**Hand-over after the customer visit**

The customer supplies handling units to machine builders, who bolt them into feeders and pick-and-place stations. They need a double-acting rodless air cylinder: the load rides on a carriage along the body, because their machines have no room for a rod that runs out. They expect 1,500 a year.

**What it must do**
- Stroke 100 mm, horizontal. Push 250 N both ways at 6 bar, after friction.
- Carry and stop 5 kg at 0.7 m/s, or 1 kg at 1.5 m/s, without shock absorbers on the machine.
- At rest, take 300 N downward and 50 N sideways on the load face.

**Air**
- Filtered, 2 to 8 bar, from the machine's own valve and throttles. The emergency stop vents it.
- Both directions must be fed from one end, with G1/8 fittings. Some builders will want to connect at the side instead.

**Room and mass**
- At most 290 mm long, 48 mm wide and 60 mm high, carriage included. At most 1.1 kg.

**What it meets**
- Brackets at both ends, each with four M4 screws on a 33 mm square.
- Load plates with eight M4 screws, in two rows 13.5 mm apart. Along the stroke, the inner pairs are 41 mm apart and the outer ones 74 mm.
- Standard magnetic cylinder switches. They slide into a T-slot with a 5.3 mm mouth, 6.5 mm wide inside and 4.5 mm deep, and trip at about 3 mT.

**Surroundings**
- Indoors, 5 to 50 °C. Dust and small chips fall on it, and the air can be damp.

**Our side**
- We are a small maker of air cylinders. Assembly is by hand, and any mould we pay for must open straight, without slides.

**Design reasoning**

## What the loads ask for

- **Thrust.** With 15% lost to friction, 250 N at 6 bar needs 250 / (0.85 × 0.6) = 490 mm². A 25 mm bore has 491 mm². At 8 bar it gives 393 N, or 333 N after friction.
- **Stopping.** ½ × 5 × 0.7² = 1.2 J, and ½ × 1 × 1.5² = 1.1 J. I design for 1.2 J. Each 0.1 kg of the moving unit adds 0.11 J at 1.5 m/s, which is still to be included.
- **Tipping.** The load face ends up 27.5 mm above the bore's axis, so full thrust at 8 bar against a blocked load tips the carriage with 333 × 0.0275 = 9.2 N m.

## Getting the force out of the tube

| Option | Result |
|---|---|
| Magnets through a closed tube | No leak, but the slider can turn on a round tube. 50 N at the load face is 1.4 N m of roll, which needs a second guide. |
| Cable over end pulleys | A cable only pulls. The carriage needs a track that also holds it down, and each end a pulley and a cable seal. |
| **Slotted barrel with two bands** | The piston holds the carriage directly. The price is a small leak along the slot. |

I take the slotted barrel. An aluminium yoke between two pistons sends a 3.6 mm neck up through a 4.4 mm slot and widens into the carriage.

## Opening and closing the slot

The inner band must continue the round bore. A flat steel strip 8 mm wide would leave 0.66 mm at its middle, too much for a piston seal to follow. A polyurethane profile can have the bore's curve. It dips 5.6 mm under the neck on 28 mm bends, at 5 to 6% strain. Beads snap it into the slot, so it stays up without air.

The outer band keeps dirt out. It is 0.15 mm spring steel on magnet strips, lifted 3.7 mm on 55 mm bends: 193,000 × 0.15 / (2 × 55) = 263 MPa at each pass.

A wedge at each end of the neck parts the bands. This happens between the piston seals, where there is no pressure.

## Where the length goes

Half the yoke takes 20 mm and the inner band's ramp 24.7 mm. With seal and rim, each piston face stands 53.5 mm from the middle, so the moving unit is 107 mm long. Adding 100 mm of stroke and 6.5 mm of boss and buffer at each end gives a 220 mm barrel. Two 20 mm caps make 260 mm.

## Holding the carriage

A ball rail with a 20 mm block beside the 43 mm barrel would make 63 mm, against 48 allowed. So the cylinder guides itself:

- Two acetal strips on the barrel's top take downward load: 300 N / (2 × 4.4 × 89.4 mm²) = 0.38 MPa.
- The piston skirts hold the carriage down. The 9.2 N m acts over about 85 mm between strip end and skirt, which is some 110 N.
- Forks on the wedges run on the slot's walls with 0.1 mm a side, against the neck's 0.4 mm. Plastic therefore takes side load and roll.

## Stopping 1.2 J

A 1.5 mm rubber washer alone would see at least 1.2 / 0.0015 = 800 N, even if squeezed flat. Air cushions stop the load over about 19 mm instead. At 6 bar supply the mean pressure is (1.2 / 0.019 + 295) N / 412 mm² = 8.7 bar. At 8 bar it is 11.1 bar; the peak, and its load on barrel and inner band, are to be worked out.

A spear on each piston, entering the cap, would need deeper caps. The pistons are long anyway, so the spigots stand on the caps and enter wells in the pistons, at no extra length. A needle in each cap sets the bleed, and the washer takes the last contact.

## Air from one end

A 6 mm pipe along the side would make 49 mm of width. The far chamber is fed by a 5 mm passage inside the barrel. The narrowest point is a 3.8 mm riser in the far cap, where air reaches 1.5 × 491 / 11.3 = 65 m/s at full speed. Two G1/8 ports open in the supply cap's end face. Three side ports are plugged, for builders who prefer them.

## One screw for cap and bracket

The brackets' 33 mm square falls on the corners, where the barrel also has metal for the cap screws. So each cap screw has an M4 thread in its head. Between rigid brackets, 300 N gives at most 4 × 300 × 0.26 / 27 = 11.6 N m at one end, or 175 N on each of two screws. The 50 N sideways adds 29 N in the same way, and pressure 393 / 4 = 98 N.

## Pieces, materials and processes

| Piece | Material | Process, and what it asks |
|---|---|---|
| Barrel | 6063-T6 | Extruded, anodised; slot held shut by a web, then milled open |
| Supply cap, end cap | 6061-T6 | Milled from bar; cross drillings closed by balls and plugs |
| Carriage with yoke | 6063-T6 | Extruded, milled, reamed |
| Piston | Acetal | Moulded along its axis; running faces and seal grooves turned |
| Band wedge, wiper | Acetal | Moulded, straight opening |
| Clamp block | PA6-GF30 | Moulded; the level screw lies in an arch open below |
| Bearing strip | Acetal | Profile, sawn |
| Inner band | TPU | Profile, cut and pierced |
| Outer band | 301 spring steel | Laser-cut, ends folded |
| Cap screw | 23MnB4 | Cold headed, rolled, head tapped |
| Cushion spigot | 6061-T6 | Turned, socket broached |
| Cushion needle | Brass C360 | Turned, slotted |
| Buffer | NBR | Die cut |

Bought: seals, O-rings, magnets, magnet strips, balls, plugs, nuts and standard screws. There are no cables. Hoses go straight to the ports.

## Building and servicing it

1. Stick the magnet strips into the barrel.
2. Fit magnets, wedges and bearing strips to the carriage. Thread the inner band through the yoke, then press the pistons in under it and screw them.
3. Slide this unit into the barrel and fit the complete caps.
4. Thread the outer band through the carriage and screw on the wipers.
5. Fit the clamp blocks. One screw in each pins the inner band, another holds the outer band's folded end; the right-hand one tensions it.

The outer band and wipers come off with the caps in place. With a wiper off and the carriage at the far end, 115 mm is free to draw out the 89.4 mm bearing strips. The needles are set through a small hole in each clamp block.

Plain caps would close both ends of the T-slots and leave only switches that go in through the mouth. A groove 7 mm wide and 4.8 mm deep therefore runs through the end cap, in line with the T-slot on the side without a port. Both switches slide in there, before a bracket covers that end.

## Check against the brief

| Target | Verdict |
|---|---|
| Stroke 100 mm | Met: 220 − 107 − 13 = 100 mm |
| 250 N at 6 bar | Not shown: 491 × 0.6 × 0.85 = 250 N has no margin, and the friction is assumed. To be tested; above 15%, the bore must grow |
| 5 kg at 0.7 m/s, 1 kg at 1.5 m/s | Cushions sized for 1.2 J, load only; to be tested |
| 300 N down | Met: strips 0.38 MPa of acetal's 60 or so, cap screws 302 N with the side load, of 1,980 N proof load even in class 4.6; tightening torque to be set |
| 50 N sideways | Neck met: 50 N × 15 mm / 35 mm³ = 21 MPa, of 170 MPa proof stress; wear of the forks to be tested |
| 290 × 48 × 60 mm | Met: 260 × 43 × 53 |
| 1.1 kg | Estimated 0.9 kg; to be weighed |
| 2 to 8 bar | Breakaway at 2 bar and leakage at 8 to be tested |
| One-end feed, G1/8, side option | End feed met. A bracket that covers the end ports calls for the side ports, and for end plugs shorter than the 7.5 mm thread: the 8 mm ones stand proud |
| Bracket and load-plate threads | Met: M4, 33 mm square; M4, 41 and 74 × 13.5 mm |
| Switches | Slot met on the side where the end cap has its groove; switches must go in before a bracket covers that end. The slot on the other side takes only switches that go in through the mouth. Field estimated at 7 mT, to be tested |
| 5 to 50 °C, damp | Piston play 0.2 mm, less 0.065 mm at 50 °C; swelling in damp air and tolerance to be worked out. Seals to be tested; blackened screws and nuts must be zinc-plated |
| Dust and chips | To be tested |
| Hand assembly, moulds without slides | Moulds met: all four open straight. Assembly time for 1,500 a year to be worked out |

Weak spots that stay open:

- The slot spreads under pressure, and a chamber leaks past the inner band, by an estimated 0.08 l/min at 8 bar. The customer must say what is allowed.
- There is no separate guide, so an overhanging load needs the machine's own rail. How far loads overhang is to be asked.
- 5 kg at 1.5 m/s is 5.6 J and needs outside shock absorbers.
- There is no brake: after an emergency stop the carriage is free. If the customer needs it held, a clamp must be added.
- The outer band's tensioned fold is highly stressed, at an estimated 700 MPa. Check this against proof stress and fatigue, or lower the tension.
- The bearing strips are picked from three thicknesses by hand.

design.py (build123d, millimetres) builds the pieces and their assembly, and ends with product, the parts list, where each made piece names the folder of its shop programs. Its other words: bodies: what moves as one, the first standing still; joins: how the copies of a body hold; joints: a tree, each at 0 in the pose drawn; holds_by: the pair that keeps a setting, or hand, or load; flexible: thin and springy; stops: copies that meet at the end of a range; order: each copy with the way it comes from, and how far; show: about six seconds of the product at work; set: formed after fitting; bends: pressed aside as the other moves; in_place: wound, tied or threaded where it sits; carries: the load of its use; yearly: how many are made in a year; spec: the ratings, loads, sizes and flows of such a product; drives: what moves each axis; tools: tool points with their payload; tolerances: datums, sizes and fits that matter, by piece. Part 1 of 2:

FILE: design.py
"""Rodless pneumatic cylinder with a slotted barrel: bore 25, stroke 100, both chambers fed from one end."""
from math import cos, radians, sin, sqrt, tan

from build123d import *


# ---- Body
LENGTH, SIDE, CAP = 260, 43, 20
BARREL = LENGTH - 2 * CAP
MID = SIDE / 2
BORE, AXIS_Z = 25, 25.5
STROKE = 100
TRAVEL = 33.5
TIE_PITCH = 33  # cap screws and mounting threads, on a square
TIES = [(y * TIE_PITCH / 2, MID + z * TIE_PITCH / 2) for y in (-1, 1) for z in (-1, 1)]
M2_5, M3, M4, M6, M7 = (2.5, 0.45), (3, 0.5), (4, 0.7), (6, 0.5), (7, 0.75)  # diameter, pitch
G1_8 = (9.728, 0.907)  # ISO 228
LEAD = 0.6  # a countersink is this much wider than its thread or seat

# ---- Barrel
LOBE_R = 3
VEE_AT, VEE_W, VEE_DEEP = 14.2, 5.2, 2.8  # a groove on both sides of each corner lobe
TEE_Z, TEE_MOUTH, TEE_W, TEE_LIP, TEE_DEEP = 18, 5.3, 6.5, 1, 4.5  # T-slot for standard cylinder switches
FLUTE_Z, FLUTE_W, FLUTE_DEEP = 28.3, 5.4, 1  # shallow groove along the sides
RECESS_W, RECESS_Z = 9.4, 42  # the outer band lies here, on its magnet strips
FIN_Z = 41.6  # the slot's walls end lower, so that the band always lies on its magnet strips
SLOT, SLOT_WEB = 4.4, 1.2  # the slot is extruded shut by a web, and milled open
STRIP_W, STRIP_H, STRIP_L, STRIP_GROOVE = 1.5, 1, BARREL - 1, 1.7  # magnet strips with their adhesive
STRIP_Y = (RECESS_W - STRIP_GROOVE) / 2
PASSAGE, PASSAGE_Z = 5, 7.5  # air way to the far end
SIDE_VOID = [(15.4, 24.6), (18.7, 24.6), (18.7, 31.6), (16.6, 33.5), (13.4, 33.5), (15.4, 29)]
LOW_VOID = [(5.2, 2.6), (11, 2.6), (12.6, 7.8), (12.6, 11.8), (11, 11.8), (5.2, 9.4)]  # the band's seat opens 0.12 at 8 bar
VOID_R = 1
TIE_CORE, TIE_TAP = 3.3, 13
BORE_LEAD, BORE_LEAD_ANGLE = 0.6, 30  # lead-in for the seals
SLOT_LEAD, SEAT_LEAD_D, SEAT_LEAD_Z = 0.4, 10.6, 34.5  # lead-ins for the wedges and the inner band, at the same angle

# ---- Inner band
BAND_W, BAND_SHOULDER_Z, BAND_TOP_Z = 8, 38.9, 40.3
BAND_TIP = 0.04  # the lips run out to a feather edge, which the piston seals and the caps' O-rings follow
BAND_PRESS = 0.2  # they are drawn free: the seat's sloped flanks bend them so far, flush with the bore; air presses them on as the barrel spreads
BAND_GROOVE_W, BAND_GROOVE_Z = 2.8, 39.3
RIDGE_Z, BEAD, BEAD_Z = 39.4, 0.3, 39.8  # a bead on each rib snaps over a ridge in the slot, and holds the band up without air
BAND_END = LENGTH / 2 - 0.3
CROWN_Z = AXIS_Z + BORE / 2
LIP_Z = AXIS_Z + sqrt(BORE**2 - BAND_W**2) / 2
DIP, DIP_R, DIP_ANGLE = 5.6, 28, 22  # its way through the yoke

# ---- Outer band
COVER_W, COVER_T = 9, 0.15
LIFT, LIFT_FROM, LIFT_R, LIFT_ANGLE = 3.7, 22, 55, 12  # 260 MPa at each pass
TAB_W, TAB_H, TAB_R, TAB_NECK = 5.4, 5.2, 0.8, 4  # folded ends, small enough to pass through the carriage
TAKE_UP, TAB_SPRING = 1.2, 8  # the right end stands off its anvil and is overbent by so many degrees: its screw tensions the band, with about 5 N

# ---- Caps; x runs outward from the face on the barrel
CAP_BEVEL, CAP_EDGE = 2.5, 0.3
BED_W, BED_Z = 10, 37.7  # bed of the band ends
LIP_WAY_W, LIP_WAY_Z, LIP_WAY_X = 2.5, 37.2, 0.2  # channels for the inner band's lips
DOG_HOLE, DOG_DEEP = 2.6, 1  # the upright screw's dog pins the inner band through a hole, and stops in the bed
BOSS_D, BOSS_L, BOSS_LEAD = 24.7, 5, 0.5
GLAND_D, GLAND_W, GLAND_X = 21.8, 2.7, -2.5  # for O-ring 21 x 2
FACE_GLAND_D, FACE_GLAND_DEEP = 9, 1.15  # for O-ring 6 x 1.5
TIE_CLEAR, TIE_SINK_D, TIE_SEAT_X = 4.5, 7.4, 6.7  # counterbores
PORT_CORE, PORT_SINK, PORT_TAP = 8.8, 10.6, 7.5  # G1/8 ports to ISO 16030
PLUG_L, PLUG_SUNK, SIDE_TAP, SIDE_DEEP = 8, 0.4, 9.8, 11.2  # the side ports take plugs to DIN 906
LOW_PORT_Z, HIGH_PORT_Z = MID - 7, MID + 7
END_CAP_PORT, LOW_PORT, HIGH_PORT = (CAP / 2, LOW_PORT_Z), (7, LOW_PORT_Z), (13, HIGH_PORT_Z)
FEED_PORTS = [(AXIS_Z, 12), (10.5, 16)]  # open ports in the supply cap's end: height, depth
WAY_D, WAY_SHIFT = 4, 2.2  # cross drillings
SUPPLY_WAYS = [(HIGH_PORT[0] - WAY_SHIFT, HIGH_PORT[1]), (LOW_PORT[0], LOW_PORT[1] - WAY_SHIFT)]
PASSAGE_DEEP, CENTRE_X, SPIGOT_TAP = 12, 12, 9.7
BALL_D, BALL_SEAT, BALL_SEAT_DEEP, RISER_D = 4, 3.95, 4.6, 3.8
NEEDLE_AT = (4.5, 9)  # under the clamp block's small hole
NEEDLE_BORE, SEAT_D, SEAT_Z, SEAT_END_Z = 4.5, 2, 26.5, 22
NEEDLE_TAP, NEEDLE_DRILL, NEEDLE_LEAD = 7.2, 8, 0.45  # the O-ring clears the thread, and a cone leads it into its bore
BLEED_D, BLEED_Z, VENT_D, VENT_X, VENT_Z = 1.5, 23.5, 3, 6, 28.5
BLEED_WAY = (2, 1.3)  # channel under the buffer, from the bleed hole to the rim
CLAMP_SCREWS = [(12, -8.75), (12, 8.75)]
CLAMP_TAP, CLAMP_DRILL = 6.5, 8
SWITCH_WAY_W, SWITCH_WAY_DEEP = TEE_W + 0.5, TEE_DEEP + 0.3  # groove through the end cap, by which switches slide into the T-slot

# ---- Cap screw, with the mounting thread in its head
TIE_HEAD_D, TIE_HEAD_L, TIE_L, TIE_THREAD, TIE_BLANK = 7, 13, 18, 16, 3.55
TIE_KEY, TIE_KEY_DEEP, MOUNT_TAP, MOUNT_DRILL = 4.08, 2.8, 9, 10.2  # for a 4 mm key to ISO 2936

# ---- Cushions
SPIGOT_D, SPIGOT_L, SPIGOT_BORE, SPIGOT_THREAD, SPIGOT_RELIEF = 10, 26, 4.2, 8.5, (5.9, 1.5)
SPIGOT_NOSE, SPIGOT_LEAD = (8.4, 2.5), 0.5
SPIGOT_KEY, SPIGOT_KEY_DEEP, SPIGOT_PILOT = 5.08, 4, (5, 4.5)  # for a 5 mm key to ISO 2936
BUFFER_D, BUFFER_HOLE, BUFFER_T, BUFFER_SEAT = 22, 8.8, 1.5, 9  # captive behind a step of the spigot; 1.8 MPa at 8 bar
NEEDLE_TIP, NEEDLE_STEM, NEEDLE_CONE, NEEDLE_LAND = 1.3, 2.7, 4, 4.4
NEEDLE_COLLAR, NEEDLE_GLAND, NEEDLE_THREAD, NEEDLE_L = 5.6, (2.9, 6.4, 7.8), 12, 17  # from the tip; groove for O-ring 2.8 x 1
NEEDLE_SLOT, NEEDLE_OPEN = (1, 1), 0.5  # set one turn open
NEEDLE_Z = SEAT_Z - NEEDLE_CONE * (SEAT_D - NEEDLE_TIP) / (NEEDLE_STEM - NEEDLE_TIP) + NEEDLE_OPEN

# ---- Clamp block; z from the cap's top
BLOCK_W, BLOCK_H, BLOCK_R, DRAFT = 25, 7.5, 0.8, 1
WINDOW_X, WINDOW_W, ANVIL_X, ANVIL_W = (6.4, 13.5), 8.4, 12.2, 5.2  # the outer band's left end is clamped against the anvil
BLOCK_SINK_D, BLOCK_SEAT_Z, BLOCK_CLEAR, KEYHOLE_D = 6.2, 4.3, 3.4, 3.6
GRUB_X, GRUB_CLEAR, GRUB_Z = 15.7, 4.3, 3  # upright screw on the inner band, level screw on the outer one
NUT_W, NUT_T, NUT_X, NUT_PLAY = 7, 2.2, 3.7, 0.3  # DIN 562 M4
CRUSH, CRUSH_R, CRUSH_X = 0.15, 0.6, (14.2, 17.6)  # ribs that the nuts are pressed in between
CHEEK_X, CHEEK_PLAY, LEVEL_GRUB_L, UPRIGHT_GRUB_L, DOG_L = 9, 0.15, 10, 12, 2
SILL_X, SILL_W, SILL_Z = (CHEEK_X, ANVIL_X - NUT_PLAY), TAB_W + 2 * NUT_PLAY, RECESS_Z - SIDE  # the outer band's fold stands on it, and so stays on its screw
RAIL_X, RAIL_PLAY = (0.5, WINDOW_X[0]), 0.1  # two rails hold the band down ahead of the fold
BLOCK_POCKETS = [(4.3, -8.3, 4.4, 4.4), (17.1, -8, 2.2, 5), (17.1, 8, 2.2, 5)]  # x, y, length, width
POCKET_DEEP = 5.3

# ---- Carriage and yoke
CARRIAGE_L, CARRIAGE_W, TOP_Z, UNDER_Z, EDGE = 90, 20, 53, 43.8, 0.8
TOP_RECESS_W, TOP_RECESS_DEEP = 8.6, 0.3
LINE_W, LINE_DEEP = 0.7, 0.35  # fine line along the sides
TOP_SPANS, TOP_ROWS = (74, 41), 13.5  # M4 threads for the load
TOP_HOLES = [(x * span / 2, y * TOP_ROWS / 2) for span in TOP_SPANS for x in (-1, 1) for y in (-1, 1)]
TOP_TAP, TOP_DRILL, TOP_SINK = 6, 7.1, 4.4
CROSS_D, CROSS_Z, CROSS_X = 4.5, 49.4, (-29, 0, 29)  # for M4 bolts or a coupling pin
TUNNEL_Z, LOFT_W, LOFT_Z = (45.5, 46.6), 6, 51  # way of the outer band and the room above it
YOKE_L, YOKE_D, YOKE_FOOT_Z = 40, 23, 16.5
YOKE_CORE, YOKE_BORE = 11.6, 12  # as extruded, and reamed H7 for the pistons' tails
NECK, BRIDGE_W, BRIDGE_Z = 3.6, 8, 42.6
GALLERY = [(3.4, 28), (3.4, 31.2), (4.4, 31.2), (4.4, 32.9), (2.7, 34.9)]  # way of the inner band
NOTCH_H, NOTCH_Z, NOTCH_R, NOTCH_WEB = 4.4, 40.2, 1.5, 1.8  # seats in both sides of the neck for a wedge's slide shoes
HOOK_X, TUNNEL_R = (7, 10.5), 3  # window for their barbs
PIN_X, PIN_SINK = 11, 6.8  # piston screws
MAGNET_D, MAGNET_L, MAGNET_Y, MAGNET_Z, MAGNET_PLAY = 4, 10, 7.8, 20.5, 0.1  # poled along the stroke, both the same way: 7 mT in the T-slots
SHOE_Y, SHOE_W, DOVETAIL, SHOE_PLAY = 7.5, 4.4, (1.8, 3, 1), 0.2  # bearing strips, which also wipe the sides
SHOE_L = CARRIAGE_L - 0.6  # the strips are greased, and picked from three thicknesses so that the carriage lifts 0.1

# ---- Wiper; x from the carriage's end
WIPER_L, WIPER_LOW_Z, SLIT_Z, SLIT_DEEP = 7.5, 43.3, (44.1, 45.1), 5
WIPER_TOP_Z = TOP_Z - 0.2  # clear of the load
TONGUE_W, TONGUE_Z, TONGUE_ROOT, TONGUE_GAP = 8.4, 43, -1, 1  # the middle of the lip is a long sprung tongue
LUG_L, LUG_TOP_Z, LUG_HEEL = 2.6, 46.4, 0.6  # its root, inside the carriage
SCRAPER_EDGE, SCRAPER_L, LIP_PRESS = 0.5, 1.7, 0.5  # its tip is drawn free: the band lifts it so far, with 4.5 N
WIPER_SCREWS = [(-6.5, 49), (6.5, 49)]
WIPER_SINK_D, WIPER_SEAT_X, WIPER_CLEAR, WIPER_TAP, WIPER_DRILL = 5, 4.5, 3, 4.2, 4.9
PILOT_W, PILOT_H, PILOT_Z, PILOT_L, PILOT_WALL, WIPER_POCKET = 5.6, 4.8, 48.55, 1.2, 1, 5

# ---- Band wedge and piston; x from the carriage's centre
WEDGE_T, WEDGE_FLANKS, WEDGE_PLAY = 4.2, (0.8, 4), 0.1  # the slot's flanks guide it, 0.25 before the neck would touch
NOSE_X, NOSE_W, NOSE_L = 35.5, 2.6, 3
FORK_X, FORK_LEAD, BARB, BARB_H, BARB_LAND = 8.4, 0.4, 0.45, 2, 0.4
WEDGE_POCKET, WEDGE_POCKET_W = [(21.4, 36.1), (32.5, 39.1)], 1.9  # the ends of its floor
PISTON_X = BARREL / 2 - BOSS_L - BUFFER_T - STROKE / 2
PISTON_D, SKIRT_X, SKIRT_BORE, FLANGE_X = 24.8, 33, 20.6, 45.5
SEAL_X, SEAL_D, SEAL_L, RIM_D = (48, 52), 18, 3.5, 22  # groove for U-cup 25 x 18 x 3.5
CUSHION_X, CUSHION_D, MOUTH_D = (47.7, 52.3), 15, 12.8  # groove in which the cushion seal floats
CUSHION_L, CUSHION_PLAY, BYPASS = 4, 0.1, (2.4, 0.8)  # the seal and its six flutes
WELL_D, WELL_X, HUB_D, HUB_END_D = 11.4, 26.5, 15, 14.2
TAIL_D, TAIL_X, TAIL_BORE, WEB = YOKE_BORE + 0.05, 2, 6.6, 2.5  # pressed into the yoke
RIB, RIB_END_R, BAND_WAY, BAND_GAP = 2, 11.5, 8.8, (0.5, 0.15)  # gap under the band: at the yoke, at the flange
AIR_GROOVE, PIN_CLEAR = (2, 0.6), 3.2
TURN_STOCK, CORE_DRAFT = 0.3, 0.6

UP = (Align.CENTER, Align.CENTER, Align.MIN)
DOWN = (Align.CENTER, Align.CENTER, Align.MAX)
FOOT = (Align.CENTER, Align.MIN)


def both(half):
    """An outline from its right half."""
    return [*half, *[(-y, z) for y, z in reversed(half)]]


def core(thread):
    """Tap drill."""
    return round(thread[0] - thread[1], 2)


def drilled(d, deep, sink=0, tap=None, tap_deep=0, point=140):
    """A hole down -z from its mouth, with its countersink, thread and drill point."""
    mouth = tap[0] if tap else d
    line = [(0, 0), (sink / 2, 0), (mouth / 2, (mouth - sink) / 2)] if sink else [(0, 0), (mouth / 2, 0)]
    if tap:
        line += [(mouth / 2, -tap_deep), (d / 2, -tap_deep)]
    if deep > tap_deep:
        line.append((d / 2, -deep))
    return turned([*line, (0, -deep - d / 2 * cos(radians(point / 2)) / sin(radians(point / 2)))])


def turned(outline, axis=Axis.Z):
    """A round body from its half section: (radius, z) about Z, or (x, radius) about X."""
    with BuildPart() as body:
        with BuildSketch(Plane.XZ):
            with BuildLine():
                Polyline(*outline, close=True)
            make_face()
        revolve(axis=axis)
    return body.part


def facing(at, out):
    """The place of a hole or screw whose mouth or head looks along out."""
    return Plane(origin=at, z_dir=out).location


def slope(radius, angle, rise):
    """Straight length between the two arcs of a band's ramp, and the ramp's run."""
    straight = (rise - 2 * radius * (1 - cos(radians(angle)))) / sin(radians(angle))
    return straight, 2 * radius * sin(radians(angle)) + straight * cos(radians(angle))


def ramp(x, z, radius, angle, rise, off=0):
    """A band's way from one level to the next, rising for a positive angle; off: a parallel so far above it."""
    inward = off if angle > 0 else -off
    with BuildLine() as way:
        first = JernArc((x, z + off), (1, 0), radius - inward, angle)
        line = PolarLine(first @ 1, slope(radius, abs(angle), rise)[0], angle)
        JernArc(line @ 1, line % 1, radius + inward, -angle)
    return way.wire()


DIP_FROM = YOKE_L / 2
DIP_TO = DIP_FROM + slope(DIP_R, DIP_ANGLE, DIP)[1]
LIFT_TO = LIFT_FROM + slope(LIFT_R, LIFT_ANGLE, LIFT)[1]
TABS_X = (-BARREL / 2 - ANVIL_X, BARREL / 2 + ANVIL_X - TAKE_UP)
SNAP = [(SLOT / 2, BAND_SHOULDER_Z), (SLOT / 2, RIDGE_Z), (SLOT / 2 + BEAD, BEAD_Z)]  # ridge and bead, alike in slot and band
DOG_Z = BED_Z - DOG_DEEP


# ================================================================ Barrel and bands
def barrel_section():
    with BuildSketch() as section:
        with Locations((0, MID)):
            RectangleRounded(SIDE, SIDE, LOBE_R)
            with PolarLocations(MID, 4), Locations((0, -VEE_AT), (0, VEE_AT)):
                Polygon((0, -VEE_W / 2), (0, VEE_W / 2), (-VEE_DEEP, 0), align=None, mode=Mode.SUBTRACT)
        with BuildSketch(mode=Mode.PRIVATE) as flank:
            with Locations((MID, TEE_Z)):
                Rectangle(2 * TEE_LIP, TEE_MOUTH)
            with Locations((MID - (TEE_LIP + TEE_DEEP) / 2, TEE_Z)):
                RectangleRounded(TEE_DEEP - TEE_LIP, TEE_W, 0.4)
            with Locations((MID, FLUTE_Z)):
                RectangleRounded(2 * FLUTE_DEEP, FLUTE_W, 0.4)
            with Locations((STRIP_Y, RECESS_Z - STRIP_H)):
                Rectangle(STRIP_GROOVE, STRIP_H, align=FOOT)
        with BuildSketch(mode=Mode.PRIVATE) as voids:
            Polygon(*SIDE_VOID, align=None)
            Polygon(*LOW_VOID, align=None)
            fillet(voids.vertices(), VOID_R)
        for half in (flank.sketch, voids.sketch):
            add(half, mode=Mode.SUBTRACT)
            mirror(half, Plane.YZ, mode=Mode.SUBTRACT)
        with Locations((0, AXIS_Z)):
            Circle(BORE / 2, mode=Mode.SUBTRACT)
        web = FIN_Z - SLOT_WEB
        Polygon(*both([(BAND_W / 2, AXIS_Z), (BAND_W / 2, LIP_Z), *SNAP, (SLOT / 2 + BEAD, web - BEAD), (SLOT / 2, web)]), align=None, mode=Mode.SUBTRACT)
        with Locations((0, FIN_Z)):
            Rectangle(RECESS_W, SIDE - FIN_Z, align=FOOT, mode=Mode.SUBTRACT)
        with Locations((0, PASSAGE_Z)):
            Circle(PASSAGE / 2, mode=Mode.SUBTRACT)
        with Locations(*TIES):
            Circle(TIE_CORE / 2, mode=Mode.SUBTRACT)
    return section.sketch


def make_barrel():
    steep, lead = tan(radians(BORE_LEAD_ANGLE)), SLOT / 2 + SLOT_LEAD
    with BuildPart() as barrel:
        extrude(Plane.YZ * barrel_section(), BARREL / 2, dir=(1, 0, 0), both=True)
        with Locations((0, 0, FIN_Z)):
            Box(BARREL, SLOT, SLOT_WEB, align=DOWN, mode=Mode.SUBTRACT)
        for end in (-1, 1):
            with Locations(*[facing((end * BARREL / 2, y, z), (end, 0, 0)) for y, z in TIES]):
                add(drilled(M4[0], TIE_TAP, M4[0] + LEAD, point=180), mode=Mode.SUBTRACT)
            with Locations(facing((end * BARREL / 2, 0, AXIS_Z), (end, 0, 0))):
                Cone(BORE / 2 - BORE_LEAD, BORE / 2 + BORE_LEAD, 2 * BORE_LEAD / steep, align=DOWN, mode=Mode.SUBTRACT)
            with Locations(facing((end * BARREL / 2, 0, SEAT_LEAD_Z), (end, 0, 0))):
                Cone(SLOT / 2, SEAT_LEAD_D / 2, (SEAT_LEAD_D - SLOT) / 2 / steep, align=DOWN, mode=Mode.SUBTRACT)
            with BuildSketch(Plane.XY.offset(SEAT_LEAD_Z)):
                Polygon((end * BARREL / 2, -lead), (end * BARREL / 2, lead), (end * (BARREL / 2 - lead / steep), 0), align=None)
            extrude(amount=SIDE - SEAT_LEAD_Z, dir=(0, 0, 1), mode=Mode.SUBTRACT)
    return barrel.part


def band_section():
    tip = LIP_Z + BAND_PRESS
    with BuildSketch() as section:
        with BuildLine():
            back = Polyline(*both([(BAND_W / 2, tip - BAND_TIP), (BAND_W / 2, tip), *SNAP, (SLOT / 2 + BEAD, BAND_TOP_Z - BEAD), (SLOT / 2, BAND_TOP_Z),
                                   (BAND_GROOVE_W / 2, BAND_TOP_Z), (BAND_GROOVE_W / 2, BAND_GROOVE_Z)]))
            ThreePointArc(back @ 1, (0, CROWN_Z), back @ 0)
        make_face()
    return section.sketch


def make_inner_band():
    """Polyurethane profile, 55 Shore D; the yoke pushes it out of its seat wherever the carriage stands."""
    with BuildPart() as band:
        with BuildLine(mode=Mode.PRIVATE) as way:
            Line((-BAND_END, CROWN_Z), (TRAVEL - DIP_TO, CROWN_Z))
            add(ramp(TRAVEL - DIP_TO, CROWN_Z, DIP_R, -DIP_ANGLE, DIP))
            Line((TRAVEL - DIP_FROM, CROWN_Z - DIP), (TRAVEL + DIP_FROM, CROWN_Z - DIP))
            add(ramp(TRAVEL + DIP_FROM, CROWN_Z - DIP, DIP_R, DIP_ANGLE, DIP))
            Line((TRAVEL + DIP_TO, CROWN_Z), (BAND_END, CROWN_Z))
        sweep(Plane.YZ.offset(-BAND_END) * band_section(), Plane.XZ * way.wire())
        with Locations((0, 0, CROWN_Z)), GridLocations(BARREL + 2 * GRUB_X, 1, 2, 1):
            Cylinder(DOG_HOLE / 2, BAND_W, mode=Mode.SUBTRACT)
    return band.part


def make_outer_band():
    """Spring strip with folded ends; the wedges lift it wherever the carriage stands."""
    left, right = TABS_X
    with BuildPart() as band:
        with BuildSketch(Plane.XZ):
            with BuildLine():
                for off in (0, COVER_T):
                    z, r = RECESS_Z + off, TAB_R + COVER_T - off
                    FilletPolyline((left + off, RECESS_Z + TAB_H), (left + off, z), (TRAVEL - LIFT_TO, z), radius=r)
                    add(ramp(TRAVEL - LIFT_TO, RECESS_Z, LIFT_R, LIFT_ANGLE, LIFT, off))
                    Line((TRAVEL - LIFT_FROM, z + LIFT), (TRAVEL + LIFT_FROM, z + LIFT))
                    add(ramp(TRAVEL + LIFT_FROM, RECESS_Z + LIFT, LIFT_R, -LIFT_ANGLE, LIFT, off))
                    FilletPolyline((TRAVEL + LIFT_TO, z), (right - off, z), (right - off, RECESS_Z + TAB_H), radius=r)
                for x in (left, right - COVER_T):
                    Line((x, RECESS_Z + TAB_H), (x + COVER_T, RECESS_Z + TAB_H))
            make_face()
        extrude(amount=COVER_W / 2, both=True)
        with Locations(*[(x, 0, RECESS_Z) for x in TABS_X]), GridLocations(1, COVER_W, 1, 2):
            Box(2 * TAB_NECK, COVER_W - TAB_W, 2 * TAB_H + 1, mode=Mode.SUBTRACT)
    return band.part


# ================================================================ Caps
def port(deep=SIDE_DEEP, tap_deep=SIDE_TAP):
    return drilled(PORT_CORE, deep, PORT_SINK, G1_8, tap_deep, point=180)


def ball_seat():
    return drilled(BALL_SEAT, BALL_SEAT_DEEP, BALL_SEAT + LEAD, point=180)


def cap_body(back):
    """What both caps share; back: the side (+1 or -1 in y) away from the side ports."""
    with BuildPart() as cap:
        with BuildSketch(Plane.YZ) as square:
            Rectangle(SIDE, SIDE, align=FOOT)
            chamfer(square.vertices(), CAP_BEVEL)
        extrude(amount=CAP)
        chamfer(cap.edges().filter_by(Axis.X, reverse=True), CAP_EDGE)
        r, lo, hi = BOSS_D / 2, GLAND_X - GLAND_W / 2, GLAND_X + GLAND_W / 2
        with Locations((0, 0, AXIS_Z)):
            add(turned([(0, 0), (0, r), (hi, r), (hi, GLAND_D / 2), (lo, GLAND_D / 2), (lo, r), (BOSS_LEAD - BOSS_L, r),
                        (-BOSS_L, r - BOSS_LEAD), (-BOSS_L, 0)], Axis.X))
        with Locations((0, 0, BED_Z)):
            Box(2 * CAP, BED_W, SIDE - BED_Z, align=UP, mode=Mode.SUBTRACT)
        with BuildSketch(Plane.XY.offset(LIP_WAY_Z)):
            with Locations((LIP_WAY_X + CAP / 2, 0)), GridLocations(1, BED_W - LIP_WAY_W, 1, 2):
                SlotCenterToCenter(CAP, LIP_WAY_W)
        extrude(amount=BED_Z - LIP_WAY_Z, mode=Mode.SUBTRACT)
        with Locations((GRUB_X, 0, BED_Z)):
            add(drilled(DOG_HOLE, DOG_DEEP, point=180), mode=Mode.SUBTRACT)
        with Locations(*[facing((CAP, y, z), (1, 0, 0)) for y, z in TIES]):
            CounterBoreHole(TIE_CLEAR / 2, TIE_SINK_D / 2, CAP - TIE_SEAT_X, CAP)
        with Locations(*[(x, y, SIDE) for x, y in CLAMP_SCREWS]):
            add(drilled(core(M3), CLAMP_DRILL, M3[0] + LEAD, M3, CLAMP_TAP), mode=Mode.SUBTRACT)
        # spigot thread and the air way behind it
        with Locations(facing((-BOSS_L, 0, AXIS_Z), (-1, 0, 0))):
            add(drilled(core(M7), BOSS_L + CENTRE_X, M7[0] + LEAD, M7, SPIGOT_TAP), mode=Mode.SUBTRACT)
        # mouth of the barrel's passage
        with Locations(facing((0, 0, PASSAGE_Z), (-1, 0, 0))):
            Cylinder(FACE_GLAND_D / 2, FACE_GLAND_DEEP, align=DOWN, mode=Mode.SUBTRACT)
            add(drilled(PASSAGE, PASSAGE_DEEP), mode=Mode.SUBTRACT)
        # cushion: from the chamber by the bleed hole, up through the needle's seat, and by the vent to the centre
        with Locations((*NEEDLE_AT, SIDE)):
            add(drilled(core(M6), NEEDLE_DRILL, M6[0] + LEAD, M6, NEEDLE_TAP, point=180), mode=Mode.SUBTRACT)
            add(drilled(NEEDLE_BORE, SIDE - SEAT_Z, point=180), mode=Mode.SUBTRACT)
            with Locations((0, 0, -NEEDLE_DRILL)):
                Cone(NEEDLE_BORE / 2, NEEDLE_BORE / 2 + NEEDLE_LEAD, NEEDLE_LEAD / tan(radians(BORE_LEAD_ANGLE)), align=DOWN, mode=Mode.SUBTRACT)
            add(drilled(SEAT_D, SIDE - SEAT_END_Z), mode=Mode.SUBTRACT)
        with Locations(facing((-BOSS_L, NEEDLE_AT[1], BLEED_Z), (-1, 0, 0))):
            add(drilled(BLEED_D, BOSS_L + NEEDLE_AT[0] + 0.5), mode=Mode.SUBTRACT)
        with BuildSketch(Plane.YZ.offset(-BOSS_L)):
            with Locations((BOSS_D / 2, BLEED_Z)):
                SlotCenterToCenter(BOSS_D - 2 * NEEDLE_AT[1], BLEED_WAY[0])
        extrude(amount=BLEED_WAY[1], mode=Mode.SUBTRACT)
        with Locations(facing((VENT_X, back * MID, VENT_Z), (0, back, 0))):
            add(drilled(VENT_D, MID + (back < 0) * NEEDLE_AT[1]), mode=Mode.SUBTRACT)
            add(ball_seat(), mode=Mode.SUBTRACT)
    return cap.part


def make_supply_cap():
    """The upper ports feed this end's chamber, the lower ones the passage to the far end."""
    with BuildPart() as cap:
        add(cap_body(1))
        with Locations(*[facing((x, -MID, z), (0, -1, 0)) for x, z in (HIGH_PORT, LOW_PORT)]):
            add(port(), mode=Mode.SUBTRACT)
        with Locations(*[facing((x, -MID, z), (0, -1, 0)) for x, z in SUPPLY_WAYS]):
            add(drilled(WAY_D, MID), mode=Mode.SUBTRACT)
        for z, deep in FEED_PORTS:
            with Locations(facing((CAP, 0, z), (1, 0, 0))):
                add(port(deep, PORT_TAP), mode=Mode.SUBTRACT)
    return cap.part


def make_end_cap():
    """A riser joins the passage and the side port to the spigot; the side without a port is open to the T-slot."""
    x, z = END_CAP_PORT
    with BuildPart() as cap:
        add(cap_body(-1))
        with Locations(facing((x, MID, z), (0, 1, 0))):
            add(port(), mode=Mode.SUBTRACT)
            add(drilled(WAY_D, MID + 1), mode=Mode.SUBTRACT)
        with Locations((0, -MID, TEE_Z)):
            Box(2 * CAP, 2 * SWITCH_WAY_DEEP, SWITCH_WAY_W, mode=Mode.SUBTRACT)
        with Locations(facing((x, 0, 0), (0, 0, -1))):
            add(drilled(RISER_D, AXIS_Z), mode=Mode.SUBTRACT)
            add(ball_seat(), mode=Mode.SUBTRACT)
    return cap.part


def socket(across, deep, z):
    """A hexagon socket down from z."""
    with BuildPart() as key:
        with BuildSketch(Plane.XY.offset(z)):
            RegularPolygon(across / 2, 6, major_radius=False)
        extrude(amount=-deep)
    return key.part


def make_cap_screw():
    r, shank = TIE_HEAD_D / 2, TIE_BLANK / 2
    with BuildPart() as screw:
        add(turned([(0, -TIE_L), (shank - 0.3, -TIE_L), (M4[0] / 2, 0.5 - TIE_L), (M4[0] / 2, TIE_THREAD - TIE_L), (shank, TIE_THREAD - TIE_L), (shank, 0),
                    (r - 0.2, 0), (r, 0.2), (r, TIE_HEAD_L - 0.3), (r - 0.3, TIE_HEAD_L), (0, TIE_HEAD_L)]))
        add(socket(TIE_KEY, TIE_KEY_DEEP, TIE_HEAD_L), mode=Mode.SUBTRACT)
        with Locations((0, 0, TIE_HEAD_L - TIE_KEY_DEEP)):
            add(drilled(core(M4), MOUNT_DRILL - TIE_KEY_DEEP, 0, M4, MOUNT_TAP - TIE_KEY_DEEP, point=118), mode=Mode.SUBTRACT)
    return screw.part


def make_cushion_spigot():
    (relief, wide), (nose, taper), r = SPIGOT_RELIEF, SPIGOT_NOSE, M7[0] / 2
    with BuildPart() as spigot:
        add(turned([(SPIGOT_BORE / 2, -SPIGOT_THREAD), (r - SPIGOT_LEAD, -SPIGOT_THREAD), (r, SPIGOT_LEAD - SPIGOT_THREAD), (r, -wide), (relief / 2, -wide), (relief / 2, 0),
                    (BUFFER_SEAT / 2, 0), (BUFFER_SEAT / 2, BUFFER_T), (SPIGOT_D / 2, BUFFER_T), (SPIGOT_D / 2, SPIGOT_L - taper), (nose / 2, SPIGOT_L), (SPIGOT_BORE / 2, SPIGOT_L)]))
        with Locations((0, 0, SPIGOT_L)):
            add(drilled(*SPIGOT_PILOT), mode=Mode.SUBTRACT)
        add(socket(SPIGOT_KEY, SPIGOT_KEY_DEEP, SPIGOT_L), mode=Mode.SUBTRACT)
    return spigot.part


def make_cushion_needle():
    gland, lo, hi = NEEDLE_GLAND
    land, r = NEEDLE_LAND / 2, M6[0] / 2
    with BuildPart() as needle:
        add(turned([(0, 0), (NEEDLE_TIP / 2, 0), (NEEDLE_STEM / 2, NEEDLE_CONE), (NEEDLE_STEM / 2, NEEDLE_COLLAR), (land, NEEDLE_COLLAR), (land, lo), (gland / 2, lo),
                    (gland / 2, hi), (land, hi), (land, NEEDLE_THREAD), (r, NEEDLE_THREAD + r - land), (r, NEEDLE_L), (0, NEEDLE_L)]))
        with Locations((0, 0, NEEDLE_L)):
            Box(2 * M6[0], *NEEDLE_SLOT, align=DOWN, mode=Mode.SUBTRACT)
    return needle.part


def make_buffer():
    with BuildPart() as buffer:
        with BuildSketch():
            Circle(BUFFER_D / 2)
            Circle(BUFFER_HOLE / 2, mode=Mode.SUBTRACT)
        extrude(amount=BUFFER_T)
    return buffer.part


def block_openings():
    """What opens upward in the clamp block: window, counterbores and holes."""
    with BuildPart() as openings:
        with BuildSketch():
            with Locations((sum(WINDOW_X) / 2, 0)):
                Rectangle(WINDOW_X[1] - WINDOW_X[0], WINDOW_W)
            with Locations((ANVIL_X + ANVIL_W / 2, 0)):
                Rectangle(ANVIL_W, ANVIL_W, mode=Mode.SUBTRACT)
        extrude(amount=BLOCK_H, taper=-CORE_DRAFT)
        with Locations(*CLAMP_SCREWS):
            add(turned([(0, 0), (BLOCK_CLEAR / 2, 0), (BLOCK_CLEAR / 2 + 0.05, BLOCK_SEAT_Z), (BLOCK_SINK_D / 2 - 0.05, BLOCK_SEAT_Z), (BLOCK_SINK_D / 2, BLOCK_H), (0, BLOCK_H)]))
        for at, d in ((NEEDLE_AT, KEYHOLE_D), ((GRUB_X, 0), GRUB_CLEAR)):
            with Locations(at):
                Cone(d / 2 - 0.08, d / 2, BLOCK_H, align=UP)
    return openings.part


def block_hollows():
    """What opens downward in the clamp block: nut pocket, arch for the level grub screw, and coring."""
    with BuildPart() as hollows:
        with BuildSketch():
            with Locations((NUT_X, 0)):
                Rectangle(NUT_T + NUT_PLAY, NUT_W + NUT_PLAY)
        extrude(amount=GRUB_Z + NUT_W / 2, taper=CORE_DRAFT)
        with BuildSketch(Plane.YZ):
            with Locations((0, GRUB_Z)):
                Circle(GRUB_CLEAR / 2)
            Polygon(*both([(GRUB_CLEAR / 2 + 0.05, 0), (GRUB_CLEAR / 2, GRUB_Z)]), align=None)
        extrude(amount=WINDOW_X[0])
        with BuildSketch():
            for x, y, long, wide in BLOCK_POCKETS:
                with Locations((x, y)):
                    RectangleRounded(long, wide, 0.6)
        extrude(amount=POCKET_DEEP, taper=DRAFT)
    return hollows.part


def make_clamp_block():
    with BuildPart() as block:
        with BuildSketch():
            RectangleRounded(CAP, BLOCK_W, BLOCK_R, align=(Align.MIN, Align.CENTER))
        extrude(amount=BLOCK_H, taper=DRAFT)
        fillet(block.edges().group_by(Axis.Z)[-1], 0.3)
        # cheeks and apron: they locate the block in the cap, and frame the upright screw's nut; the outer band's end stands between them
        with BuildSketch():
            with Locations(((CHEEK_X + CAP) / 2, 0)):
                Rectangle(CAP - CHEEK_X, BED_W - 2 * CHEEK_PLAY)
            with Locations((GRUB_X, 0)):
                Rectangle(NUT_W, NUT_W + NUT_PLAY, mode=Mode.SUBTRACT)
            with Locations((CHEEK_X, 0)):
                Rectangle(NUT_W, SILL_W, mode=Mode.SUBTRACT)
        extrude(amount=-NUT_T)
        # sill under the outer band's fold, and rails over its edges
        with BuildSketch(Plane.XY.offset(-NUT_T)):
            with Locations((sum(SILL_X) / 2, 0)):
                Rectangle(SILL_X[1] - SILL_X[0], SILL_W)
        extrude(amount=NUT_T + SILL_Z)
        with BuildSketch():
            with Locations((sum(RAIL_X) / 2, 0)):
                Rectangle(RAIL_X[1] - RAIL_X[0], BED_W - 2 * CHEEK_PLAY)
                Rectangle(CAP, NUT_W + NUT_PLAY, mode=Mode.SUBTRACT)
        extrude(amount=SILL_Z + COVER_T + RAIL_PLAY)
        add(block_openings(), mode=Mode.SUBTRACT)
        add(block_hollows(), mode=Mode.SUBTRACT)
        # crush ribs, tapered toward the way in: the nuts stay in the block, and with them their screws
        for ribs, mouth, deep in (([NUT_X], 0, GRUB_Z + NUT_W / 2), (CRUSH_X, -NUT_T, NUT_T)):
            with Locations(*[(x, 0, mouth) for x in ribs]), GridLocations(1, NUT_W + 2 * (CRUSH_R - CRUSH), 1, 2):
                Cone(CRUSH_R - CRUSH - 0.05, CRUSH_R, deep, align=UP)
    return block.part


# ================================================================ Carriage
def carriage_section():
    w, (floor, roof), (mouth, root, deep) = CARRIAGE_W / 2, TUNNEL_Z, DOVETAIL
    with BuildSketch() as section:
        with Locations((0, AXIS_Z)):
            Circle(YOKE_D / 2)
        with Locations((0, YOKE_FOOT_Z)):
            Rectangle(CARRIAGE_W, YOKE_D, align=FOOT, mode=Mode.INTERSECT)
        Polygon(*both([(NECK / 2, AXIS_Z), (NECK / 2, BRIDGE_Z), (BRIDGE_W / 2, BRIDGE_Z), (BRIDGE_W / 2, UNDER_Z),
                       (SHOE_Y - mouth / 2, UNDER_Z), (SHOE_Y - root / 2, UNDER_Z + deep), (SHOE_Y + root / 2, UNDER_Z + deep), (SHOE_Y + mouth / 2, UNDER_Z),
                       (w, UNDER_Z), (w, CROSS_Z - LINE_W / 2), (w - LINE_DEEP, CROSS_Z), (w, CROSS_Z + LINE_W / 2), (w, TOP_Z - EDGE), (w - EDGE, TOP_Z),
                       (TOP_RECESS_W / 2, TOP_Z), (TOP_RECESS_W / 2 - TOP_RECESS_DEEP, TOP_Z - TOP_RECESS_DEEP)]), align=None)
        Polygon(*both([(RECESS_W / 2, floor), (RECESS_W / 2, roof), (LOFT_W / 2, roof), (LOFT_W / 2, LOFT_Z)]), align=None, mode=Mode.SUBTRACT)
        with Locations((0, AXIS_Z)):
            Circle(YOKE_CORE / 2, mode=Mode.SUBTRACT)
        Polygon(*both(GALLERY), align=None, mode=Mode.SUBTRACT)
    return section.sketch


def magnet_pocket():
    """A groove with a round floor, in the yoke's near side."""
    with BuildPart() as pocket:
        with BuildSketch(Plane.XZ.offset(MAGNET_Y - MAGNET_D / 2)):
            SlotCenterToCenter(MAGNET_L, MAGNET_D + MAGNET_PLAY)
        extrude(amount=CARRIAGE_W / 2)
        fillet(pocket.edges().group_by(Axis.Y)[-1], MAGNET_D / 2)
    return pocket.part


def make_carriage():
    w, end = CARRIAGE_W / 2, YOKE_L / 2
    with BuildPart() as carriage:
        extrude(Plane.YZ * carriage_section(), CARRIAGE_L / 2, dir=(1, 0, 0), both=True)
        # beyond the yoke only the head is left, open below for the outer band
        with Locations((0, 0, UNDER_Z)), GridLocations(YOKE_L + CARRIAGE_L, 1, 2, 1):
            Box(CARRIAGE_L, 2 * CARRIAGE_W, SIDE, align=DOWN, mode=Mode.SUBTRACT)
        with BuildSketch(Plane.XY.offset(UNDER_Z)):
            with GridLocations(YOKE_L + CARRIAGE_L, 1, 2, 1):
                RectangleRounded(CARRIAGE_L, RECESS_W, TUNNEL_R)
        extrude(amount=TUNNEL_Z[0] - UNDER_Z, mode=Mode.SUBTRACT)
        with Locations(*[facing((way * end, 0, AXIS_Z), (way, 0, 0)) for way in (-1, 1)]):
            add(drilled(YOKE_BORE, end, YOKE_BORE + LEAD, point=180), mode=Mode.SUBTRACT)
        # seats for the wedges' slide shoes, and the windows that their barbs snap into
        for y in (NOTCH_WEB / 2, -NOTCH_WEB / 2 - NECK):
            with BuildSketch(Plane.XZ.offset(y)):
                with Locations((-end, NOTCH_Z), (end, NOTCH_Z)):
                    RectangleRounded(2 * (end - HOOK_X[0]), NOTCH_H, NOTCH_R)
            extrude(amount=NECK, mode=Mode.SUBTRACT)
        with BuildSketch(Plane.XZ):
            with Locations((0, NOTCH_Z)), GridLocations(sum(HOOK_X), 1, 2, 1):
                RectangleRounded(HOOK_X[1] - HOOK_X[0], NOTCH_H, NOTCH_R)
        extrude(amount=NOTCH_WEB / 2, both=True, mode=Mode.SUBTRACT)
        with Locations(*[(x, y, TOP_Z) for x, y in TOP_HOLES]):
            add(drilled(core(M4), TOP_DRILL, TOP_SINK, M4, TOP_TAP, point=180), mode=Mode.SUBTRACT)
        with Locations(*[facing((x, -w, CROSS_Z), (0, -1, 0)) for x in CROSS_X]):
            Hole(CROSS_D / 2, CARRIAGE_W)
        with Locations(*[facing((x, -w, AXIS_Z), (0, -1, 0)) for x in (-PIN_X, PIN_X)]):
            add(drilled(PIN_CLEAR, w, PIN_SINK), mode=Mode.SUBTRACT)
            Hole(M3[0] / 2, CARRIAGE_W)
        with Locations((0, 0, MAGNET_Z)), PolarLocations(0, 2):
            add(magnet_pocket(), mode=Mode.SUBTRACT)
        with Locations(*[facing((end * CARRIAGE_L / 2, y, z), (end, 0, 0)) for end in (-1, 1) for y, z in WIPER_SCREWS]):
            add(drilled(core(M2_5), WIPER_DRILL, 0, M2_5, WIPER_TAP, point=180), mode=Mode.SUBTRACT)
    return carriage.part


def shoe_outline():
    mouth, root, deep = DOVETAIL
    foot = UNDER_Z - SIDE
    return both([(SHOE_W / 2, 0), (SHOE_W / 2, foot), (mouth / 2 - SHOE_PLAY, foot), (root / 2 - 1.5 * SHOE_PLAY, foot + deep - SHOE_PLAY)])


def make_bearing_strip():
    with BuildPart() as strip:
        with BuildSketch(Plane.YZ):
            Polygon(*shoe_outline(), align=None)
        extrude(amount=SHOE_L / 2, both=True)
    return strip.part


def wedge_pocket():
    """The coring in the wedge, open under the outer band."""
    (near, low), (far, high) = WEDGE_POCKET
    with BuildPart() as pocket:
        with BuildSketch(Plane.XY.offset(RECESS_Z + LIFT + 1)):
            with Locations(((near + far) / 2, 0)):
                RectangleRounded(far - near, WEDGE_POCKET_W, 0.4)
        extrude(amount=-BORE / 2, taper=CORE_DRAFT)
        split(bisect_by=Plane((near, 0, low), z_dir=(low - high, 0, far - near)), keep=Keep.TOP)
    return pocket.part


def make_band_wedge():
    """Runs in the slot ahead of the neck, under the outer band and over the inner one; its fork lies on both sides of the neck, as slide shoes."""
    root, gap, ledge = YOKE_L / 2, (NOTCH_WEB + WEDGE_PLAY) / 2, HOOK_X[1] - WEDGE_PLAY
    low, high = NOTCH_Z - NOTCH_H / 2 + WEDGE_PLAY, NOTCH_Z + NOTCH_H / 2 - WEDGE_PLAY
    heel, under_z, under_r = root + WEDGE_PLAY, BAND_TOP_Z - DIP, DIP_R - (BAND_TOP_Z - CROWN_Z)
    with BuildPart() as wedge:
        with BuildSketch(Plane.XZ):
            with BuildLine():
                back = Polyline((LIFT_FROM, RECESS_Z + LIFT), (heel, RECESS_Z + LIFT), (root, high), (FORK_X + FORK_LEAD, high), (FORK_X, high - FORK_LEAD),
                                (FORK_X, low + FORK_LEAD), (FORK_X + FORK_LEAD, low), (root, low), (heel, under_z))
                over = JernArc(back @ 0, (1, 0), LIFT_R, -LIFT_ANGLE)
                under = JernArc(back @ 1, (1, 0), under_r, DIP_ANGLE)
                top = PolarLine(over @ 1, WEDGE_FLANKS[0], -LIFT_ANGLE)
                bottom = PolarLine(under @ 1, WEDGE_FLANKS[1], DIP_ANGLE)
                Polyline(top @ 1, (NOSE_X, NOTCH_Z), bottom @ 1)
            make_face()
        extrude(amount=WEDGE_T, both=True)
        # drafted sides, and a nose that finds the slot
        with BuildSketch(Plane.XY.offset(NOTCH_Z)):
            Polygon((0, -WEDGE_T / 2), (NOSE_X - NOSE_L, -WEDGE_T / 2), (NOSE_X + 1, -NOSE_W / 2), (NOSE_X + 1, NOSE_W / 2), (NOSE_X - NOSE_L, WEDGE_T / 2), (0, WEDGE_T / 2), align=None)
        extrude(amount=BORE / 4, both=True, taper=CORE_DRAFT, mode=Mode.INTERSECT)
        # fork, with a barb inside each shoe
        with BuildSketch(Plane.XY.offset(NOTCH_Z)) as fork:
            Polygon((FORK_X, 0), (root, 0), (root, gap), (FORK_X + FORK_LEAD, gap), (FORK_X, gap + FORK_LEAD), align=None)
            mirror(fork.sketch, Plane.XZ)
        extrude(amount=NOTCH_H / 2, dir=(0, 0, 1), both=True, mode=Mode.SUBTRACT)
        with BuildSketch(Plane.XY.offset(NOTCH_Z)) as barbs:
            Polygon((FORK_X + FORK_LEAD, gap), (ledge - BARB_LAND, gap - BARB), (ledge, gap - BARB), (ledge, gap), align=None)
            mirror(barbs.sketch, Plane.XZ)
        extrude(amount=BARB_H / 2, dir=(0, 0, 1), both=True)
        add(wedge_pocket(), mode=Mode.SUBTRACT)
    return wedge.part


def wiper_openings():
    """What opens outward in the wiper: the slit over its lip, deeper over the tongue, and the counterbores."""
    low, high = SLIT_Z
    with BuildPart() as openings:
        for wide, deep in ((CARRIAGE_W + 2, SLIT_DEEP), (TONGUE_W + 2.5 * TONGUE_GAP, WIPER_L - TONGUE_ROOT)):
            with BuildSketch(Plane.YZ.offset(WIPER_L)):
                with Locations((0, low)):
                    Rectangle(wide, high - low, align=FOOT)
            extrude(amount=-deep, taper=CORE_DRAFT)
        with Locations(*[(0, y, z) for y, z in WIPER_SCREWS]):
            add(turned([(0, 0), (0, WIPER_CLEAR / 2 - 0.05), (WIPER_SEAT_X, WIPER_CLEAR / 2), (WIPER_SEAT_X, WIPER_SINK_D / 2 - 0.04), (WIPER_L, WIPER_SINK_D / 2), (WIPER_L, 0)], Axis.X))
    return openings.part


def make_wiper():
    w, low = CARRIAGE_W / 2, RECESS_Z + COVER_T - LIP_PRESS
    front, pilot = Plane.YZ.offset(WIPER_L), Plane.YZ.shift_origin((0, 0, PILOT_Z))
    with BuildPart() as wiper:
        with BuildSketch(front):
            Polygon(*both([(w, WIPER_LOW_Z), (w, WIPER_TOP_Z - EDGE), (w - EDGE, WIPER_TOP_Z)]), align=None)
        extrude(amount=-WIPER_L, taper=CORE_DRAFT)
        # tongue with its lug and scraper, cut free at both sides
        with BuildSketch(front):
            with Locations((0, TONGUE_Z)):
                Rectangle(TONGUE_W, LUG_TOP_Z - TONGUE_Z, align=FOOT)
        extrude(amount=-WIPER_L - LUG_L, taper=CORE_DRAFT)
        chamfer(wiper.edges().group_by(Axis.X)[0].sort_by(Axis.Z)[0], LUG_HEEL)
        with BuildSketch(Plane.XZ):
            Polygon((WIPER_L, low), (WIPER_L, WIPER_LOW_Z), (WIPER_L - SCRAPER_L, WIPER_LOW_Z), (WIPER_L - SCRAPER_EDGE, low), align=None)
        extrude(amount=TONGUE_W / 2, both=True)
        with BuildSketch(front):
            with Locations((0, low)), GridLocations(TONGUE_W + TONGUE_GAP, 1, 2, 1):
                Rectangle(TONGUE_GAP, sum(SLIT_Z) / 2 - low, align=FOOT)
        extrude(amount=-WIPER_L, taper=-CORE_DRAFT, mode=Mode.SUBTRACT)
        with BuildSketch(pilot):
            RectangleRounded(PILOT_W, PILOT_H, 0.8)
        extrude(amount=-PILOT_L, taper=5)
        with BuildSketch(pilot.offset(-PILOT_L)):
            RectangleRounded(PILOT_W - 2 * PILOT_WALL, PILOT_H - 2 * PILOT_WALL, 0.5)
        extrude(amount=PILOT_L + WIPER_POCKET, taper=DRAFT, mode=Mode.SUBTRACT)
        add(wiper_openings(), mode=Mode.SUBTRACT)
    return wiper.part


def piston_well():
    """The room for the cushion spigot, as moulded."""
    return turned([(WELL_X, 0), (WELL_X, WELL_D / 2 - 0.2), (CUSHION_X[0], WELL_D / 2), (CUSHION_X[0], MOUTH_D / 2 - 0.06), (PISTON_X, MOUTH_D / 2), (PISTON_X, 0)], Axis.X)


def piston_moulding():
    """The piston with stock on its skirt and tail, and without its seal grooves."""
    root, skirt, tail = YOKE_L / 2, PISTON_D / 2 + TURN_STOCK, TAIL_D / 2 + TURN_STOCK
    floor = Plane.YZ.offset(FLANGE_X)
    with BuildPart() as piston:
        # skirt, open on top for the inner band
        add(turned([(SKIRT_X, SKIRT_BORE / 2), (SKIRT_X, skirt - 0.15), (FLANGE_X, skirt), (FLANGE_X, SKIRT_BORE / 2 - 0.15)], Axis.X))
        with BuildSketch(floor):
            Rectangle(BAND_WAY, BORE, align=FOOT)
        extrude(amount=SKIRT_X - FLANGE_X, taper=-CORE_DRAFT, mode=Mode.SUBTRACT)
        # tail, hub, flange and head
        add(turned([(TAIL_X, 0), (TAIL_X, tail - 0.1), (root, tail + 0.1), (root, HUB_END_D / 2), (WELL_X, HUB_D / 2 - 0.2), (FLANGE_X, HUB_D / 2), (FLANGE_X, skirt),
                    (SEAL_X[0], skirt + 0.05), (SEAL_X[0], RIM_D / 2 + 0.06), (PISTON_X, RIM_D / 2), (PISTON_X, 0)], Axis.X))
        # ribs: three push on the yoke, the fourth lifts the band back into its seat
        with BuildPart(mode=Mode.PRIVATE) as ribs:
            with BuildSketch(floor):
                Rectangle(BORE, RIB + 0.3)
                Rectangle(RIB + 0.3, 2 * BORE)
            extrude(amount=root - FLANGE_X, taper=CORE_DRAFT)
            add(turned([(root, 0), (root, RIB_END_R), (FLANGE_X, PISTON_D / 2), (FLANGE_X, 0)], Axis.X), mode=Mode.INTERSECT)
        add(ribs.part)
        way = ramp(root, BORE / 2 - DIP - BAND_GAP[0], DIP_R, DIP_ANGLE, DIP + BAND_GAP[0] - BAND_GAP[1])
        with BuildSketch(Plane.XZ):
            with BuildLine():
                add(way)
                Polyline(way @ 1, (PISTON_X, (way @ 1).Y + 0.2), (PISTON_X, BORE), (root, BORE), way @ 0)
            make_face()
        extrude(amount=1.5 * RIB, both=True, mode=Mode.SUBTRACT)
        add(piston_well(), mode=Mode.SUBTRACT)
        add(turned([(TAIL_X, 0), (TAIL_X, TAIL_BORE / 2), (WELL_X - WEB, TAIL_BORE / 2 - 0.25), (WELL_X - WEB, 0)], Axis.X), mode=Mode.SUBTRACT)
        # grooves that let air past the buffer
        with Locations(facing((PISTON_X, 0, 0), (1, 0, 0))), PolarLocations(0, 2, angular_range=180):
            Box(BORE, *AIR_GROOVE, align=DOWN, mode=Mode.SUBTRACT)
    return piston.part

def make_piston():
    r, root = PISTON_D / 2, YOKE_L / 2
    with BuildPart() as piston:
        add(piston_moulding())
        add(turned([(TAIL_X, TAIL_D / 2 - 0.5), (TAIL_X + 0.5, TAIL_D / 2), (root, TAIL_D / 2), (root, r), (SEAL_X[0], r), (SEAL_X[0], SEAL_D / 2),
                    (SEAL_X[1], SEAL_D / 2), (SEAL_X[1], BORE), (TAIL_X, BORE)], Axis.X), mode=Mode.SUBTRACT)
        add(turned([(CUSHION_X[0], 0), (CUSHION_X[0], CUSHION_D / 2), (CUSHION_X[1], CUSHION_D / 2), (CUSHION_X[1], 0)], Axis.X), mode=Mode.SUBTRACT)
        with Locations(facing((PIN_X, 0, 0), (0, 1, 0))):
            Cylinder(PIN_CLEAR / 2, BORE, mode=Mode.SUBTRACT)
    return piston.part


# ================================================================ Bought parts
def make_piston_seal():
    """U-cup, lips toward +x."""
    a, b = SEAL_D / 2, BORE / 2
    return turned([(0, a), (SEAL_L - 0.5, a - 0.25), (SEAL_L, a + 0.1), (SEAL_L, a + 0.8), (1.5, a + 1.4), (1.5, b - 1.4), (SEAL_L, b - 0.6), (SEAL_L, b + 0.1), (SEAL_L - 0.5, b + 0.45), (0, b - 0.2)], Axis.X)


def make_cushion_seal():
    """A check valve: trapped air seats its back in the groove and its lip on the spigot; fresh air lifts it off, and passes by the flutes."""
    a, b, (wide, deep) = SPIGOT_D / 2, CUSHION_D / 2 - CUSHION_PLAY, BYPASS
    with BuildPart() as seal:
        add(turned([(a + 0.4, 0), (a + 0.3, 2), (a - 0.4, 3.2), (a + 0.3, CUSHION_L - 0.3), (a + 1.1, 2.2), (b - 0.9, CUSHION_L), (b, CUSHION_L), (b, 0)]))
        with PolarLocations(CUSHION_D / 2, 6):
            Box(2 * deep, wide, CUSHION_L, align=UP, mode=Mode.SUBTRACT)
            with Locations((0, 0, CUSHION_L)):
                Box(4 * deep, wide, deep, align=DOWN, mode=Mode.SUBTRACT)
    return seal.part


def make_o_ring(bore, cord):
    with BuildPart() as ring:
        Torus((bore + cord) / 2, cord / 2)
    return ring.part


def make_socket_screw(d, long, head, key):
    with BuildPart() as screw:
        add(turned([(0, -long), (0.38 * d, -long), (d / 2, 0.12 * d - long), (d / 2, 0), (head / 2, 0), (head / 2, 0.9 * d), (head / 2 - 0.08 * d, d), (0, d)]))
        add(socket(key, 0.55 * d, d), mode=Mode.SUBTRACT)
    return screw.part


def make_piston_screw():
    with BuildPart() as screw:
        add(turned([(0, -20), (1.2, -20), (1.5, -19.7), (1.5, -1.86), (3.36, 0), (0, 0)]))
        add(socket(2, 1.3, 0), mode=Mode.SUBTRACT)
    return screw.part


def make_grub_screw(long, dog=0):
    point = [(1.25, -long), (1.25, dog - long), (2, dog + 0.4 - long)] if dog else [(1.55, -long), (2, 0.48 - long)]
    with BuildPart() as screw:
        add(turned([(0, -long), *point, (2, 0), (0, 0)]))
        add(socket(2, long / 4, 0), mode=Mode.SUBTRACT)
    return screw.part


def make_square_nut():
    with BuildPart() as nut:
        Box(NUT_W, NUT_W, NUT_T)
        Hole(M4[0] / 2)
    return nut.part


def make_port_plug():
    r = G1_8[0] / 2
    with BuildPart() as plug:
        add(turned([(0, -PLUG_L), (r - 0.6, -PLUG_L), (r, 0.6 - PLUG_L), (r, -0.6), (r - 0.6, 0), (3.1, 0), (2.4, -0.5), (0, -0.5)]))
        add(socket(5, 4, 0), mode=Mode.SUBTRACT)
    return plug.part


def make_ball():
    with BuildPart() as ball:
        Sphere(BALL_D / 2)
    return ball.part


def make_switch_magnet():
    with BuildPart() as magnet:
        Cylinder(MAGNET_D / 2, MAGNET_L, align=UP)
        chamfer(magnet.edges().filter_by(GeomType.CIRCLE), 0.2)
    return magnet.part


def make_magnet_strip():
    with BuildPart() as strip:
        Box(STRIP_L, STRIP_W, STRIP_H, align=DOWN)
    return strip.part


if __name__ == "__main__":
    left, right = Location((-BARREL / 2, 0, 0), (0, 0, 180)), Location((BARREL / 2, 0, 0))
    ends = (left, right)
    slide = Pos(TRAVEL, 0, 0)
    halves = (slide * Rot(0, 0, 180), slide)
    IN, OUT = (-1, 0, 0), (1, 0, 0)
    cap_screw, spigot, needle, buffer, block = make_cap_screw(), make_cushion_spigot(), make_cushion_needle(), make_buffer(), make_clamp_block()
    piston, wedge, wiper, shoe, nut, plug, ball = make_piston(), make_band_wedge(), make_wiper(), make_bearing_strip(), make_square_nut(), make_port_plug(), make_ball()
    clamp_screw, wiper_screw = make_socket_screw(3, 10, 5.5, 2.5), make_socket_screw(2.5, 8, 4.5, 2)
    ball_in = BALL_SEAT_DEEP - BALL_D / 2
    assembly = Compound(children=[
        make_barrel(),  # Barrel-1
        *[Pos(0, side * STRIP_Y, RECESS_Z) * make_magnet_strip() for side in (-1, 1)],  # Magnet strip
        make_inner_band(),  # Inner band-1
        make_outer_band(),  # Outer band-1
        left * make_end_cap(),  # End cap-1
        right * make_supply_cap(),  # Supply cap-1
        *[end * facing((TIE_SEAT_X, y, z), OUT) * cap_screw for end in ends for y, z in TIES],  # Cap screw
        *[end * facing((GLAND_X, 0, AXIS_Z), OUT) * make_o_ring(21, 2) for end in ends],  # Cap O-ring
        *[end * facing((FACE_GLAND_DEEP / 2, 0, PASSAGE_Z), OUT) * make_o_ring(6, 1.5) for end in ends],  # Passage O-ring
        *[end * facing((-BOSS_L, 0, AXIS_Z), IN) * spigot for end in ends],  # Cushion spigot
        *[end * facing((-BOSS_L, 0, AXIS_Z), IN) * buffer for end in ends],  # Buffer
        *[end * Pos(*NEEDLE_AT, NEEDLE_Z) * needle for end in ends],  # Cushion needle
        *[end * Pos(*NEEDLE_AT, NEEDLE_Z + sum(NEEDLE_GLAND[1:]) / 2) * make_o_ring(2.8, 1) for end in ends],  # Needle O-ring
        left * Pos(VENT_X, ball_in - MID, VENT_Z) * ball,  # Sealing ball-1
        right * Pos(VENT_X, MID - ball_in, VENT_Z) * ball,  # Sealing ball-2
        left * Pos(END_CAP_PORT[0], 0, ball_in) * ball,  # Sealing ball-3
        left * facing((END_CAP_PORT[0], MID - PLUG_SUNK, END_CAP_PORT[1]), (0, 1, 0)) * plug,  # Port plug-1
        *[right * facing((x, PLUG_SUNK - MID, z), (0, -1, 0)) * plug for x, z in (LOW_PORT, HIGH_PORT)],  # Port plug
        *[end * Pos(0, 0, SIDE) * block for end in ends],  # Clamp block
        *[end * Pos(x, y, SIDE + BLOCK_SEAT_Z) * clamp_screw for end in ends for x, y in CLAMP_SCREWS],  # Clamp screw
        *[end * Pos(NUT_X, 0, SIDE + GRUB_Z) * Rot(0, 90, 0) * nut for end in ends],  # Square nut
        *[end * Pos(GRUB_X, 0, SIDE - NUT_T / 2) * nut for end in ends],  # Square nut
        *[end * facing((abs(x) - BARREL / 2 - COVER_T - LEVEL_GRUB_L, 0, SIDE + GRUB_Z), IN) * make_grub_screw(LEVEL_GRUB_L) for end, x in zip(ends, TABS_X)],  # Outer band screw
        *[end * Pos(GRUB_X, 0, DOG_Z + UPRIGHT_GRUB_L) * make_grub_screw(UPRIGHT_GRUB_L, DOG_L) for end in ends],  # Inner band screw
        slide * make_carriage(),  # Carriage-1
        *[half * Pos(0, 0, AXIS_Z) * piston for half in halves],  # Piston
        *[half * Pos(SEAL_X[0], 0, AXIS_Z) * make_piston_seal() for half in halves],  # Piston seal
        *[half * facing((CUSHION_X[0], 0, AXIS_Z), OUT) * make_cushion_seal() for half in halves],  # Cushion seal
        *[slide * facing((x, -CARRIAGE_W / 2, AXIS_Z), (0, -1, 0)) * make_piston_screw() for x in (-PIN_X, PIN_X)],  # Piston screw
        *[slide * facing((-MAGNET_L / 2, y, MAGNET_Z), OUT) * make_switch_magnet() for y in (-MAGNET_Y, MAGNET_Y)],  # Switch magnet
        *[half * wedge for half in halves],  # Band wedge
        *[half * Pos(0, SHOE_Y, SIDE) * shoe for half in halves],  # Bearing strip
        *[half * Pos(CARRIAGE_L / 2, 0, 0) * wiper for half in halves],  # Wiper
        *[half * facing((CARRIAGE_L / 2 + WIPER_SEAT_X, y, z), OUT) * wiper_screw for half in halves for y, z in WIPER_SCREWS],  # Wiper screw
    ])


def copies(name, *numbers):
    return [f"{name}-{n}" for n in numbers or (1, 2)]


def thread(size, male, start, end):
    return {"male": male, "d": size[0], "pitch": size[1], "from": list(start), "to": list(end)}
